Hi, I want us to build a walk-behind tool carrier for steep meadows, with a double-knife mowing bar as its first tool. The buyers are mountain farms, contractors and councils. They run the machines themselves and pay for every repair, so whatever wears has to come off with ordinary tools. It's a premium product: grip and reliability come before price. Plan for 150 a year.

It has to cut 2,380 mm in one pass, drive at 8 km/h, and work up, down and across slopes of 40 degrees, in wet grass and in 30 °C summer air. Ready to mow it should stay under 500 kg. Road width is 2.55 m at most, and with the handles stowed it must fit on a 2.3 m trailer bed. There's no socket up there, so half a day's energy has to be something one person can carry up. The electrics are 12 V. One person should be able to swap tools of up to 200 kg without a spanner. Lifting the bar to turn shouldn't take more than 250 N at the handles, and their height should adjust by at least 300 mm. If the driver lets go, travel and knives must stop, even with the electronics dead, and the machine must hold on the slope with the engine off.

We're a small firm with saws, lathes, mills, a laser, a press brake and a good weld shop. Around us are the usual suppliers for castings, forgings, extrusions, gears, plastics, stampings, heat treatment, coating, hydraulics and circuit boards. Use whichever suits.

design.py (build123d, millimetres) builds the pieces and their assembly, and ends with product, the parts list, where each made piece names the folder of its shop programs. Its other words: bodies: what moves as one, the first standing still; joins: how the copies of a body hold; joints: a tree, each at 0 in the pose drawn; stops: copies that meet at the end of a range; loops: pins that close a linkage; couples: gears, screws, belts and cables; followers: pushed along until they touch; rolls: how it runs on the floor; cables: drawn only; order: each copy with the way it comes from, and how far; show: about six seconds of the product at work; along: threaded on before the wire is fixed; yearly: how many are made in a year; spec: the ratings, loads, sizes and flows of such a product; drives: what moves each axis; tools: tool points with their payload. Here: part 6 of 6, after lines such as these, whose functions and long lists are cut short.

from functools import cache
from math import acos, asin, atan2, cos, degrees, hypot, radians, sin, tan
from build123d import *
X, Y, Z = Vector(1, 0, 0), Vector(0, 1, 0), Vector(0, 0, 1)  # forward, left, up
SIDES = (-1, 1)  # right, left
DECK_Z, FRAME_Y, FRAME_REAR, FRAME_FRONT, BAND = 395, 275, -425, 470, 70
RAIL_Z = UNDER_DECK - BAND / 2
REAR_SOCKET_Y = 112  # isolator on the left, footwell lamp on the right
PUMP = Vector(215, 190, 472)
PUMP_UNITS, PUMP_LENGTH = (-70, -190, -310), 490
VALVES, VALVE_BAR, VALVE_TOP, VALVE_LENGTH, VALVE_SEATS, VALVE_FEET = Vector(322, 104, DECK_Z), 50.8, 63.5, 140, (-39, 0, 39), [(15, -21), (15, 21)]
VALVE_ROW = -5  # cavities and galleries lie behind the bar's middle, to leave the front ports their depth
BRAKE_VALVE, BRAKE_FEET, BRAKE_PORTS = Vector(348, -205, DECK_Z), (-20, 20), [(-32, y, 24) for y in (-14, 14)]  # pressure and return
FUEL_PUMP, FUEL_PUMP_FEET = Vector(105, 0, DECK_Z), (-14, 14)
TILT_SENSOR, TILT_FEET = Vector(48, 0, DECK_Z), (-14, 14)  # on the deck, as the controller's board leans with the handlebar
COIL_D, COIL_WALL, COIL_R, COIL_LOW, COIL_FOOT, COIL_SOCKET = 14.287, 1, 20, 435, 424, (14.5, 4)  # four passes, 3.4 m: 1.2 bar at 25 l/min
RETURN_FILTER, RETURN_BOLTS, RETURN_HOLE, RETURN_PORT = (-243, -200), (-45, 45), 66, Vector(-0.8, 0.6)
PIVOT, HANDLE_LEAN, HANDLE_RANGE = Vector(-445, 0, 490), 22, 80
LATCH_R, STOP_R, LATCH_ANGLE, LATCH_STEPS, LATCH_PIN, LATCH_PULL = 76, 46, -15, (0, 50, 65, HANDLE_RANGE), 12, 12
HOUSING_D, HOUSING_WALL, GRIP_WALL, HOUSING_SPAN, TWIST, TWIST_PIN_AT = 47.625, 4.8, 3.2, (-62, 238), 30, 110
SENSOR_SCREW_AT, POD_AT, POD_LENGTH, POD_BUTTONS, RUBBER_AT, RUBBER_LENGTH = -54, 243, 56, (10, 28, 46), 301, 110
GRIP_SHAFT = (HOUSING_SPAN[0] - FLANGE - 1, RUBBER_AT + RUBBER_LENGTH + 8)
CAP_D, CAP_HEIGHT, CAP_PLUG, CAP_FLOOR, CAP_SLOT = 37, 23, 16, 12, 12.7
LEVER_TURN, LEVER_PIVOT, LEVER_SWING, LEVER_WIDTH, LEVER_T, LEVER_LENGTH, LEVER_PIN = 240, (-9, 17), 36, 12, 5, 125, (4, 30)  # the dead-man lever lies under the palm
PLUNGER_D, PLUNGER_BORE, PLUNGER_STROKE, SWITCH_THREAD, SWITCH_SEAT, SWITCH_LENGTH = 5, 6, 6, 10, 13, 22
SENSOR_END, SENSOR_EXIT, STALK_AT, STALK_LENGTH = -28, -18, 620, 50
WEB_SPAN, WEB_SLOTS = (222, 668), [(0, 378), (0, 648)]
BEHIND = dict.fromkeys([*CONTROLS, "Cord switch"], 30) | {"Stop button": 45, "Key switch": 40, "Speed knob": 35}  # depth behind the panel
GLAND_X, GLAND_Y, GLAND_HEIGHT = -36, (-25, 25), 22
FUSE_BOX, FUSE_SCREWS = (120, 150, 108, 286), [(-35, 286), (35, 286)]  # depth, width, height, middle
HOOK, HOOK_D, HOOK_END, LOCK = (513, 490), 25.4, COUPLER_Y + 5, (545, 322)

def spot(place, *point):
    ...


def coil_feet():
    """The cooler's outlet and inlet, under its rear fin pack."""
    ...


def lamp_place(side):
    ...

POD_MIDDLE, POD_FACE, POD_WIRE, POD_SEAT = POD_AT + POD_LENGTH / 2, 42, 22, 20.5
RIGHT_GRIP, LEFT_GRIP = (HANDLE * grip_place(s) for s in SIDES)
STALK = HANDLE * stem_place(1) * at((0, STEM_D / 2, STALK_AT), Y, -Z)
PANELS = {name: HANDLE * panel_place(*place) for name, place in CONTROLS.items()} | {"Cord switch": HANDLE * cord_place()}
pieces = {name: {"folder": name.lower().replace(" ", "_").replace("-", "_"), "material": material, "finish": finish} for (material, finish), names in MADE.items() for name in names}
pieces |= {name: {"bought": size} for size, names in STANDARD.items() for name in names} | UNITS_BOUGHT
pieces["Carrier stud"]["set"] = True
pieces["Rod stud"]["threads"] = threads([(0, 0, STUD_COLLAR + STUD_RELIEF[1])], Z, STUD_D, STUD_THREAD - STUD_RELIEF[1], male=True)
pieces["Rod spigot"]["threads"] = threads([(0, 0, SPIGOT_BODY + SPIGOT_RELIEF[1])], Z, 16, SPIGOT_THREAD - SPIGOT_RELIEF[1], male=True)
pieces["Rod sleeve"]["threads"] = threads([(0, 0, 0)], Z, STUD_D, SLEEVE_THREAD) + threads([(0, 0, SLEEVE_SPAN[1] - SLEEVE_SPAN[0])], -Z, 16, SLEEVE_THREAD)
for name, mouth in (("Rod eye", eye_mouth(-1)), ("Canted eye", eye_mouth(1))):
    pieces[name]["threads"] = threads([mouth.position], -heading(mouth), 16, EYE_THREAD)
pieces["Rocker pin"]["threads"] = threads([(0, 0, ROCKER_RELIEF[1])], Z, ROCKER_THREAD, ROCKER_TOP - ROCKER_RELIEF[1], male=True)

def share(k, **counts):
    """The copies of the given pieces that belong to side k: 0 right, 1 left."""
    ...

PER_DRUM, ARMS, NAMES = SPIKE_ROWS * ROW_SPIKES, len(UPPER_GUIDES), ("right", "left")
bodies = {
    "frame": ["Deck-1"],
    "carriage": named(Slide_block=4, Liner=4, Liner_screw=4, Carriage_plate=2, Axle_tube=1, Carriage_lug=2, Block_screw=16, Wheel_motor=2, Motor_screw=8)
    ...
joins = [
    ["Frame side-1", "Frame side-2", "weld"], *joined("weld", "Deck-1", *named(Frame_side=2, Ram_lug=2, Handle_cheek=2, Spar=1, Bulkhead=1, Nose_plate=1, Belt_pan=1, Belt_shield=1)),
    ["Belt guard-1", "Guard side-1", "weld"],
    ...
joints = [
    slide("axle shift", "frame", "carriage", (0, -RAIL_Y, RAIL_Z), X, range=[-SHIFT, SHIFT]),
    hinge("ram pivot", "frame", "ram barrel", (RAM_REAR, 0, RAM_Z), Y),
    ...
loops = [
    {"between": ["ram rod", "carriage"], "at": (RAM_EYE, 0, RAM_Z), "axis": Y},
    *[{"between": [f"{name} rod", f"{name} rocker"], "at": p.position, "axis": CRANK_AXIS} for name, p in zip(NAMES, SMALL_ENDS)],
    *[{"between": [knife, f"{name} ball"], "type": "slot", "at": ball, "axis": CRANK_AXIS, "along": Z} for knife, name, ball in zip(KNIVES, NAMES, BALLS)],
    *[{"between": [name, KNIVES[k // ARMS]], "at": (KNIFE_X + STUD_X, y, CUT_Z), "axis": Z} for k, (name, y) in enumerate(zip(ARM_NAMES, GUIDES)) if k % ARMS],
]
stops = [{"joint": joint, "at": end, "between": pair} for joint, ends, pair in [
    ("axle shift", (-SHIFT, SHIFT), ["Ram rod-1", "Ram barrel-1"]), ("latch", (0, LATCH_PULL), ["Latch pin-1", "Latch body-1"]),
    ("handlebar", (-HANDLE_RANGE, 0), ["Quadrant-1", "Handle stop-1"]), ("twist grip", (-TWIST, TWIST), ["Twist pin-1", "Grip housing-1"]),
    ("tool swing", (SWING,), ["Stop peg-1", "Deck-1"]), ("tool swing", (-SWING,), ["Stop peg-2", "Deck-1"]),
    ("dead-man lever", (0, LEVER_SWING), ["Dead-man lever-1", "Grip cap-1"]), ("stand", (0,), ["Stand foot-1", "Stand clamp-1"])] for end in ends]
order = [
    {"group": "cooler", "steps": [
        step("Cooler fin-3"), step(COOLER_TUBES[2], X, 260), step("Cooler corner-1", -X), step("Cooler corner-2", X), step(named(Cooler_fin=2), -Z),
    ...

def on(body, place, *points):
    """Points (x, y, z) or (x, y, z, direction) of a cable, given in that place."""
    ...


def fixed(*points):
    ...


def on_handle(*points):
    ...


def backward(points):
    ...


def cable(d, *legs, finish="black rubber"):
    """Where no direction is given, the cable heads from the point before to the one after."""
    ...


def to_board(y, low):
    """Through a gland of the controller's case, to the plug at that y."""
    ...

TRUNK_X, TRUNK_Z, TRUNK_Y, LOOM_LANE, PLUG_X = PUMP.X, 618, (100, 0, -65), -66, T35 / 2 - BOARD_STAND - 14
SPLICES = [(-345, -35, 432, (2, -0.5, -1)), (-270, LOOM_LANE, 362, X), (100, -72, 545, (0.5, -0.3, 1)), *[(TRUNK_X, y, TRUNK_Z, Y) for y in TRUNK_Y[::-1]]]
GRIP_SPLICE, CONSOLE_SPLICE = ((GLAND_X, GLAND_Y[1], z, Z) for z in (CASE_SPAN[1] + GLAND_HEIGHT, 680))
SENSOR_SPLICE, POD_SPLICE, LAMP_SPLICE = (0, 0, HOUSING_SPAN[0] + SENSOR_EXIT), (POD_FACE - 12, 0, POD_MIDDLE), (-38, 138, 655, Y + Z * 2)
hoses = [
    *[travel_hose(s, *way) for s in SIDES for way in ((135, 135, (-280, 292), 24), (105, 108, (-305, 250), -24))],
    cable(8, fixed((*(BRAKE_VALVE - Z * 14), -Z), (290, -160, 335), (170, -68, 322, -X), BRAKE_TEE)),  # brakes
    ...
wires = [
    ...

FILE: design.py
    # Valve loom, from splice to splice
    cable(12, backward(to_board(-16, True)), on_handle((0, -20, WEB_SLOTS[0][1], X), (42, -16, 325, -Z), (15, -14, 195), (-54, -14, 20, -Z)),
          fixed((PIVOT.X, -14, PIVOT.Z - 54, X), SPLICES[0])),
    *[cable(12, fixed(a, *way, b)) for a, b, way in zip(SPLICES, SPLICES[1:], (
        [(-315, -50, 392)], [(30, LOOM_LANE, 358, X), (80, -62, 410, Z)], [(TRUNK_X - 50, -110, TRUNK_Z - 6)], [], []))],
    *[cable(6, fixed((TRUNK_X, y0, TRUNK_Z, X * s), (TRUNK_X + s * 52, PUMP.Y + y, PUMP.Z + 94.5, -Z))) for y0, y in zip(TRUNK_Y, PUMP_UNITS) for s in SIDES],
    *[cable(6, fixed((TRUNK_X, TRUNK_Y[y < 0], TRUNK_Z, X), (300, 75 + 0.7 * y, 570), (VALVES.X + VALVE_ROW, VALVES.Y + y, DECK_Z + VALVE_TOP + 56, -Z))) for y in VALVE_SEATS],
    *[cable(6, fixed((TRUNK_X, y, TRUNK_Z, X), (300, s * 112, 572), (365, s * 128, 500), (*spot(lamp_place(s), 0, 0, -24), X))) for s, y in zip(SIDES, TRUNK_Y[::-2])],
    cable(6, fixed((TRUNK_X, TRUNK_Y[-1], TRUNK_Z, X), (300, -110, 560), (330, -170, 508), (BRAKE_VALVE.X - 6, BRAKE_VALVE.Y + 17, DECK_Z + 80, (1, -3, -1)))),
    cable(6, fixed((*SPLICES[2][:3], Z), (88, -42, 578, Y), (FUEL_PUMP.X - 11, FUEL_PUMP.Y - 9, DECK_Z + 115, -Z))),
    cable(4, fixed((*SPLICES[2][:3], (-2, 0.6, -1)), (66, -42, 500), (*(TILT_SENSOR + Z * 30), -Z))),
    cable(6, fixed((*SPLICES[1][:3], -X - Z), (-320, -84, 333, -X - Y), (-365, -112, 348), (FRAME_REAR + 24, -REAR_SOCKET_Y, RAIL_Z, -X))),
    cable(6, fixed((*SPLICES[0][:3], Z), (-342, -95, 560), (-350, -185, 700), (-340, -205, 780), (RETURN_FILTER[0] - 36, RETURN_FILTER[1], 805, X))),
    # Console and grips
    cable(12, backward(to_board(28, False))), cable(12, on_handle(GRIP_SPLICE, CONSOLE_SPLICE)),
    cable(8, on_handle((-20, -60, FUSE_BOX[3] + FUSE_BOX[2] / 2, Z), (-26, -90, 440, Z), (-26, -90, 570, Z), (-52, -52, 616, Y), (-42, 0, 636, Z + Y), CONSOLE_SPLICE)),  # key and stop circuit
    *[cable(4, on_handle(CONSOLE_SPLICE), on("handlebar", PANELS[name], (0, 0, -BEHIND[name], Z))) for name in PANELS],
    cable(6, backward(to_board(-25, False)), on_handle((-40, -22, 634), (0, -18, WEB_SLOTS[1][1], X), (45, -55, 624), (75, -100, 620)),
          on("handlebar", RIGHT_GRIP, (28, 0, SENSOR_SPLICE[2], -X), (*SENSOR_SPLICE, -X))),
    # Through the hollow sensor and along the grip's shaft, where they have about 167 mm to twist in: to the pod, and to the dead-man switch
    *[cable(4, on("handlebar", RIGHT_GRIP, (0, s * 2.2, SENSOR_SPLICE[2], Z), (0, s * 2.2, HOUSING_SPAN[0] + 5, Z)), on("twist grip", RIGHT_GRIP, (0, s * 8, TWIST_PIN_AT, Z), *way))
      for s, way in zip(SIDES, ([(0, -8, POD_MIDDLE, Z), (0, 0, GRIP_SHAFT[1] - CAP_PLUG - SWITCH_LENGTH, Z)], [(-7, 0, POD_MIDDLE - 18, Z), (10, 0, POD_MIDDLE, X), (*POD_SPLICE, X)]))],
    cable(4, on_handle(LAMP_SPLICE), on("handlebar", STALK, (-14, 0, STALK_LENGTH, X))),
    cable(4, on_handle((*GRIP_SPLICE[:3], Y + Z), (GLAND_X, 105, 618), LAMP_SPLICE)),
    cable(4, on_handle(LAMP_SPLICE, (-42, 150, 700)),
          on("handlebar", LEFT_GRIP, (POD_WIRE, 0, 110, Z), (POD_WIRE, 0, POD_AT - 10, Z), (POD_WIRE, 0, POD_AT + 6, Z), (*POD_SPLICE, Z + X))),
    *[cable(2, on(body, grip, (*POD_SPLICE, -X), (POD_FACE - 12, 0, POD_AT + z, X)))
      for body, grip in (("twist grip", RIGHT_GRIP), ("handlebar", LEFT_GRIP)) for z in POD_BUTTONS[::2]],
]
cords = [
    cable(9, on("handlebar", PANELS["Cord switch"], (0, 0, 22, Z)), on_handle((-165, 5, 705, -Z), (-128, -38, 612, X - Z)), finish="red plastic"),  # pull cord
]
cables = hoses + wires + cords

product = {
    "name": "Slope tool carrier with double-knife cutter bar",
    "yearly": 150,
    "pieces": pieces, "bodies": bodies, "joins": joins, "joints": joints, "loops": loops, "stops": stops, "cables": cables, "order": order,
    "couples": [{"follows": "pumps", "drive": "engine", "between": ["Pulley-2", "Pulley-1"], "belt": "Belt-1"}],
    "followers": [{"joint": "switch plunger", "between": ["Switch plunger-1", "Dead-man lever-1"], "toward": 1}],
    "drives": [
        *[{"joint": f"{name} roller", "by": share(k, Wheel_motor=1, Wheel_hub=1), "rated": 800, "peak": 1100, "speed": 480, "brake": True} for k, name in enumerate(NAMES)],
        {"joint": "axle shift", "by": ["Ram barrel-1", "Ram rod-1"], "rated": 9000, "peak": 15000, "speed": 80, "brake": True},  # its brake is the ram's check valves
        {"joint": "cutter", "by": ["Cutter motor-1", "Cutter shaft-1"], "rated": 35, "peak": 60, "speed": 7200},
        {"joint": "engine", "by": ["Engine-1", "Engine shaft-1"], "rated": 45, "peak": 47, "speed": 21600}],
    "rolls": {"along": X, "wheels": [[f"{name} roller", *share(k, Spike_tip=PER_DRUM)] for k, name in enumerate(NAMES)]},  # it steers by turning them unequally
    "tools": [{"on": "Coupler plate-1", "at": (HOOK[0], 0, HOOK[1]), "payload_kg": 100}],  # on top of the cutter bar: tools to 200 kg
    "show": [
        {"move": {"latch": LATCH_PULL}, "seconds": 0.3}, {"move": {"handlebar": -LATCH_STEPS[2]}, "seconds": 1}, {"move": {"latch": 0}, "seconds": 0.3},
        {"move": {"dead-man lever": LEVER_SWING}, "seconds": 0.3}, {"move": {"axle shift": 140, "engine": 360}, "seconds": 1.2},
        {"move": {"twist grip": 25, "roll": 900, "cutter": 1440, "engine": 1440, "axle shift": 0}, "seconds": 3, "steady": True}],
    "spec": {"grams": 420000, "volts": 12,
             "flows": [{"of": "oil", "bar": 3, "bore": 12, **{end: (*foot, COIL_FOOT + 15) for end, foot in zip(("out", "in"), coil_feet())}}]},
}
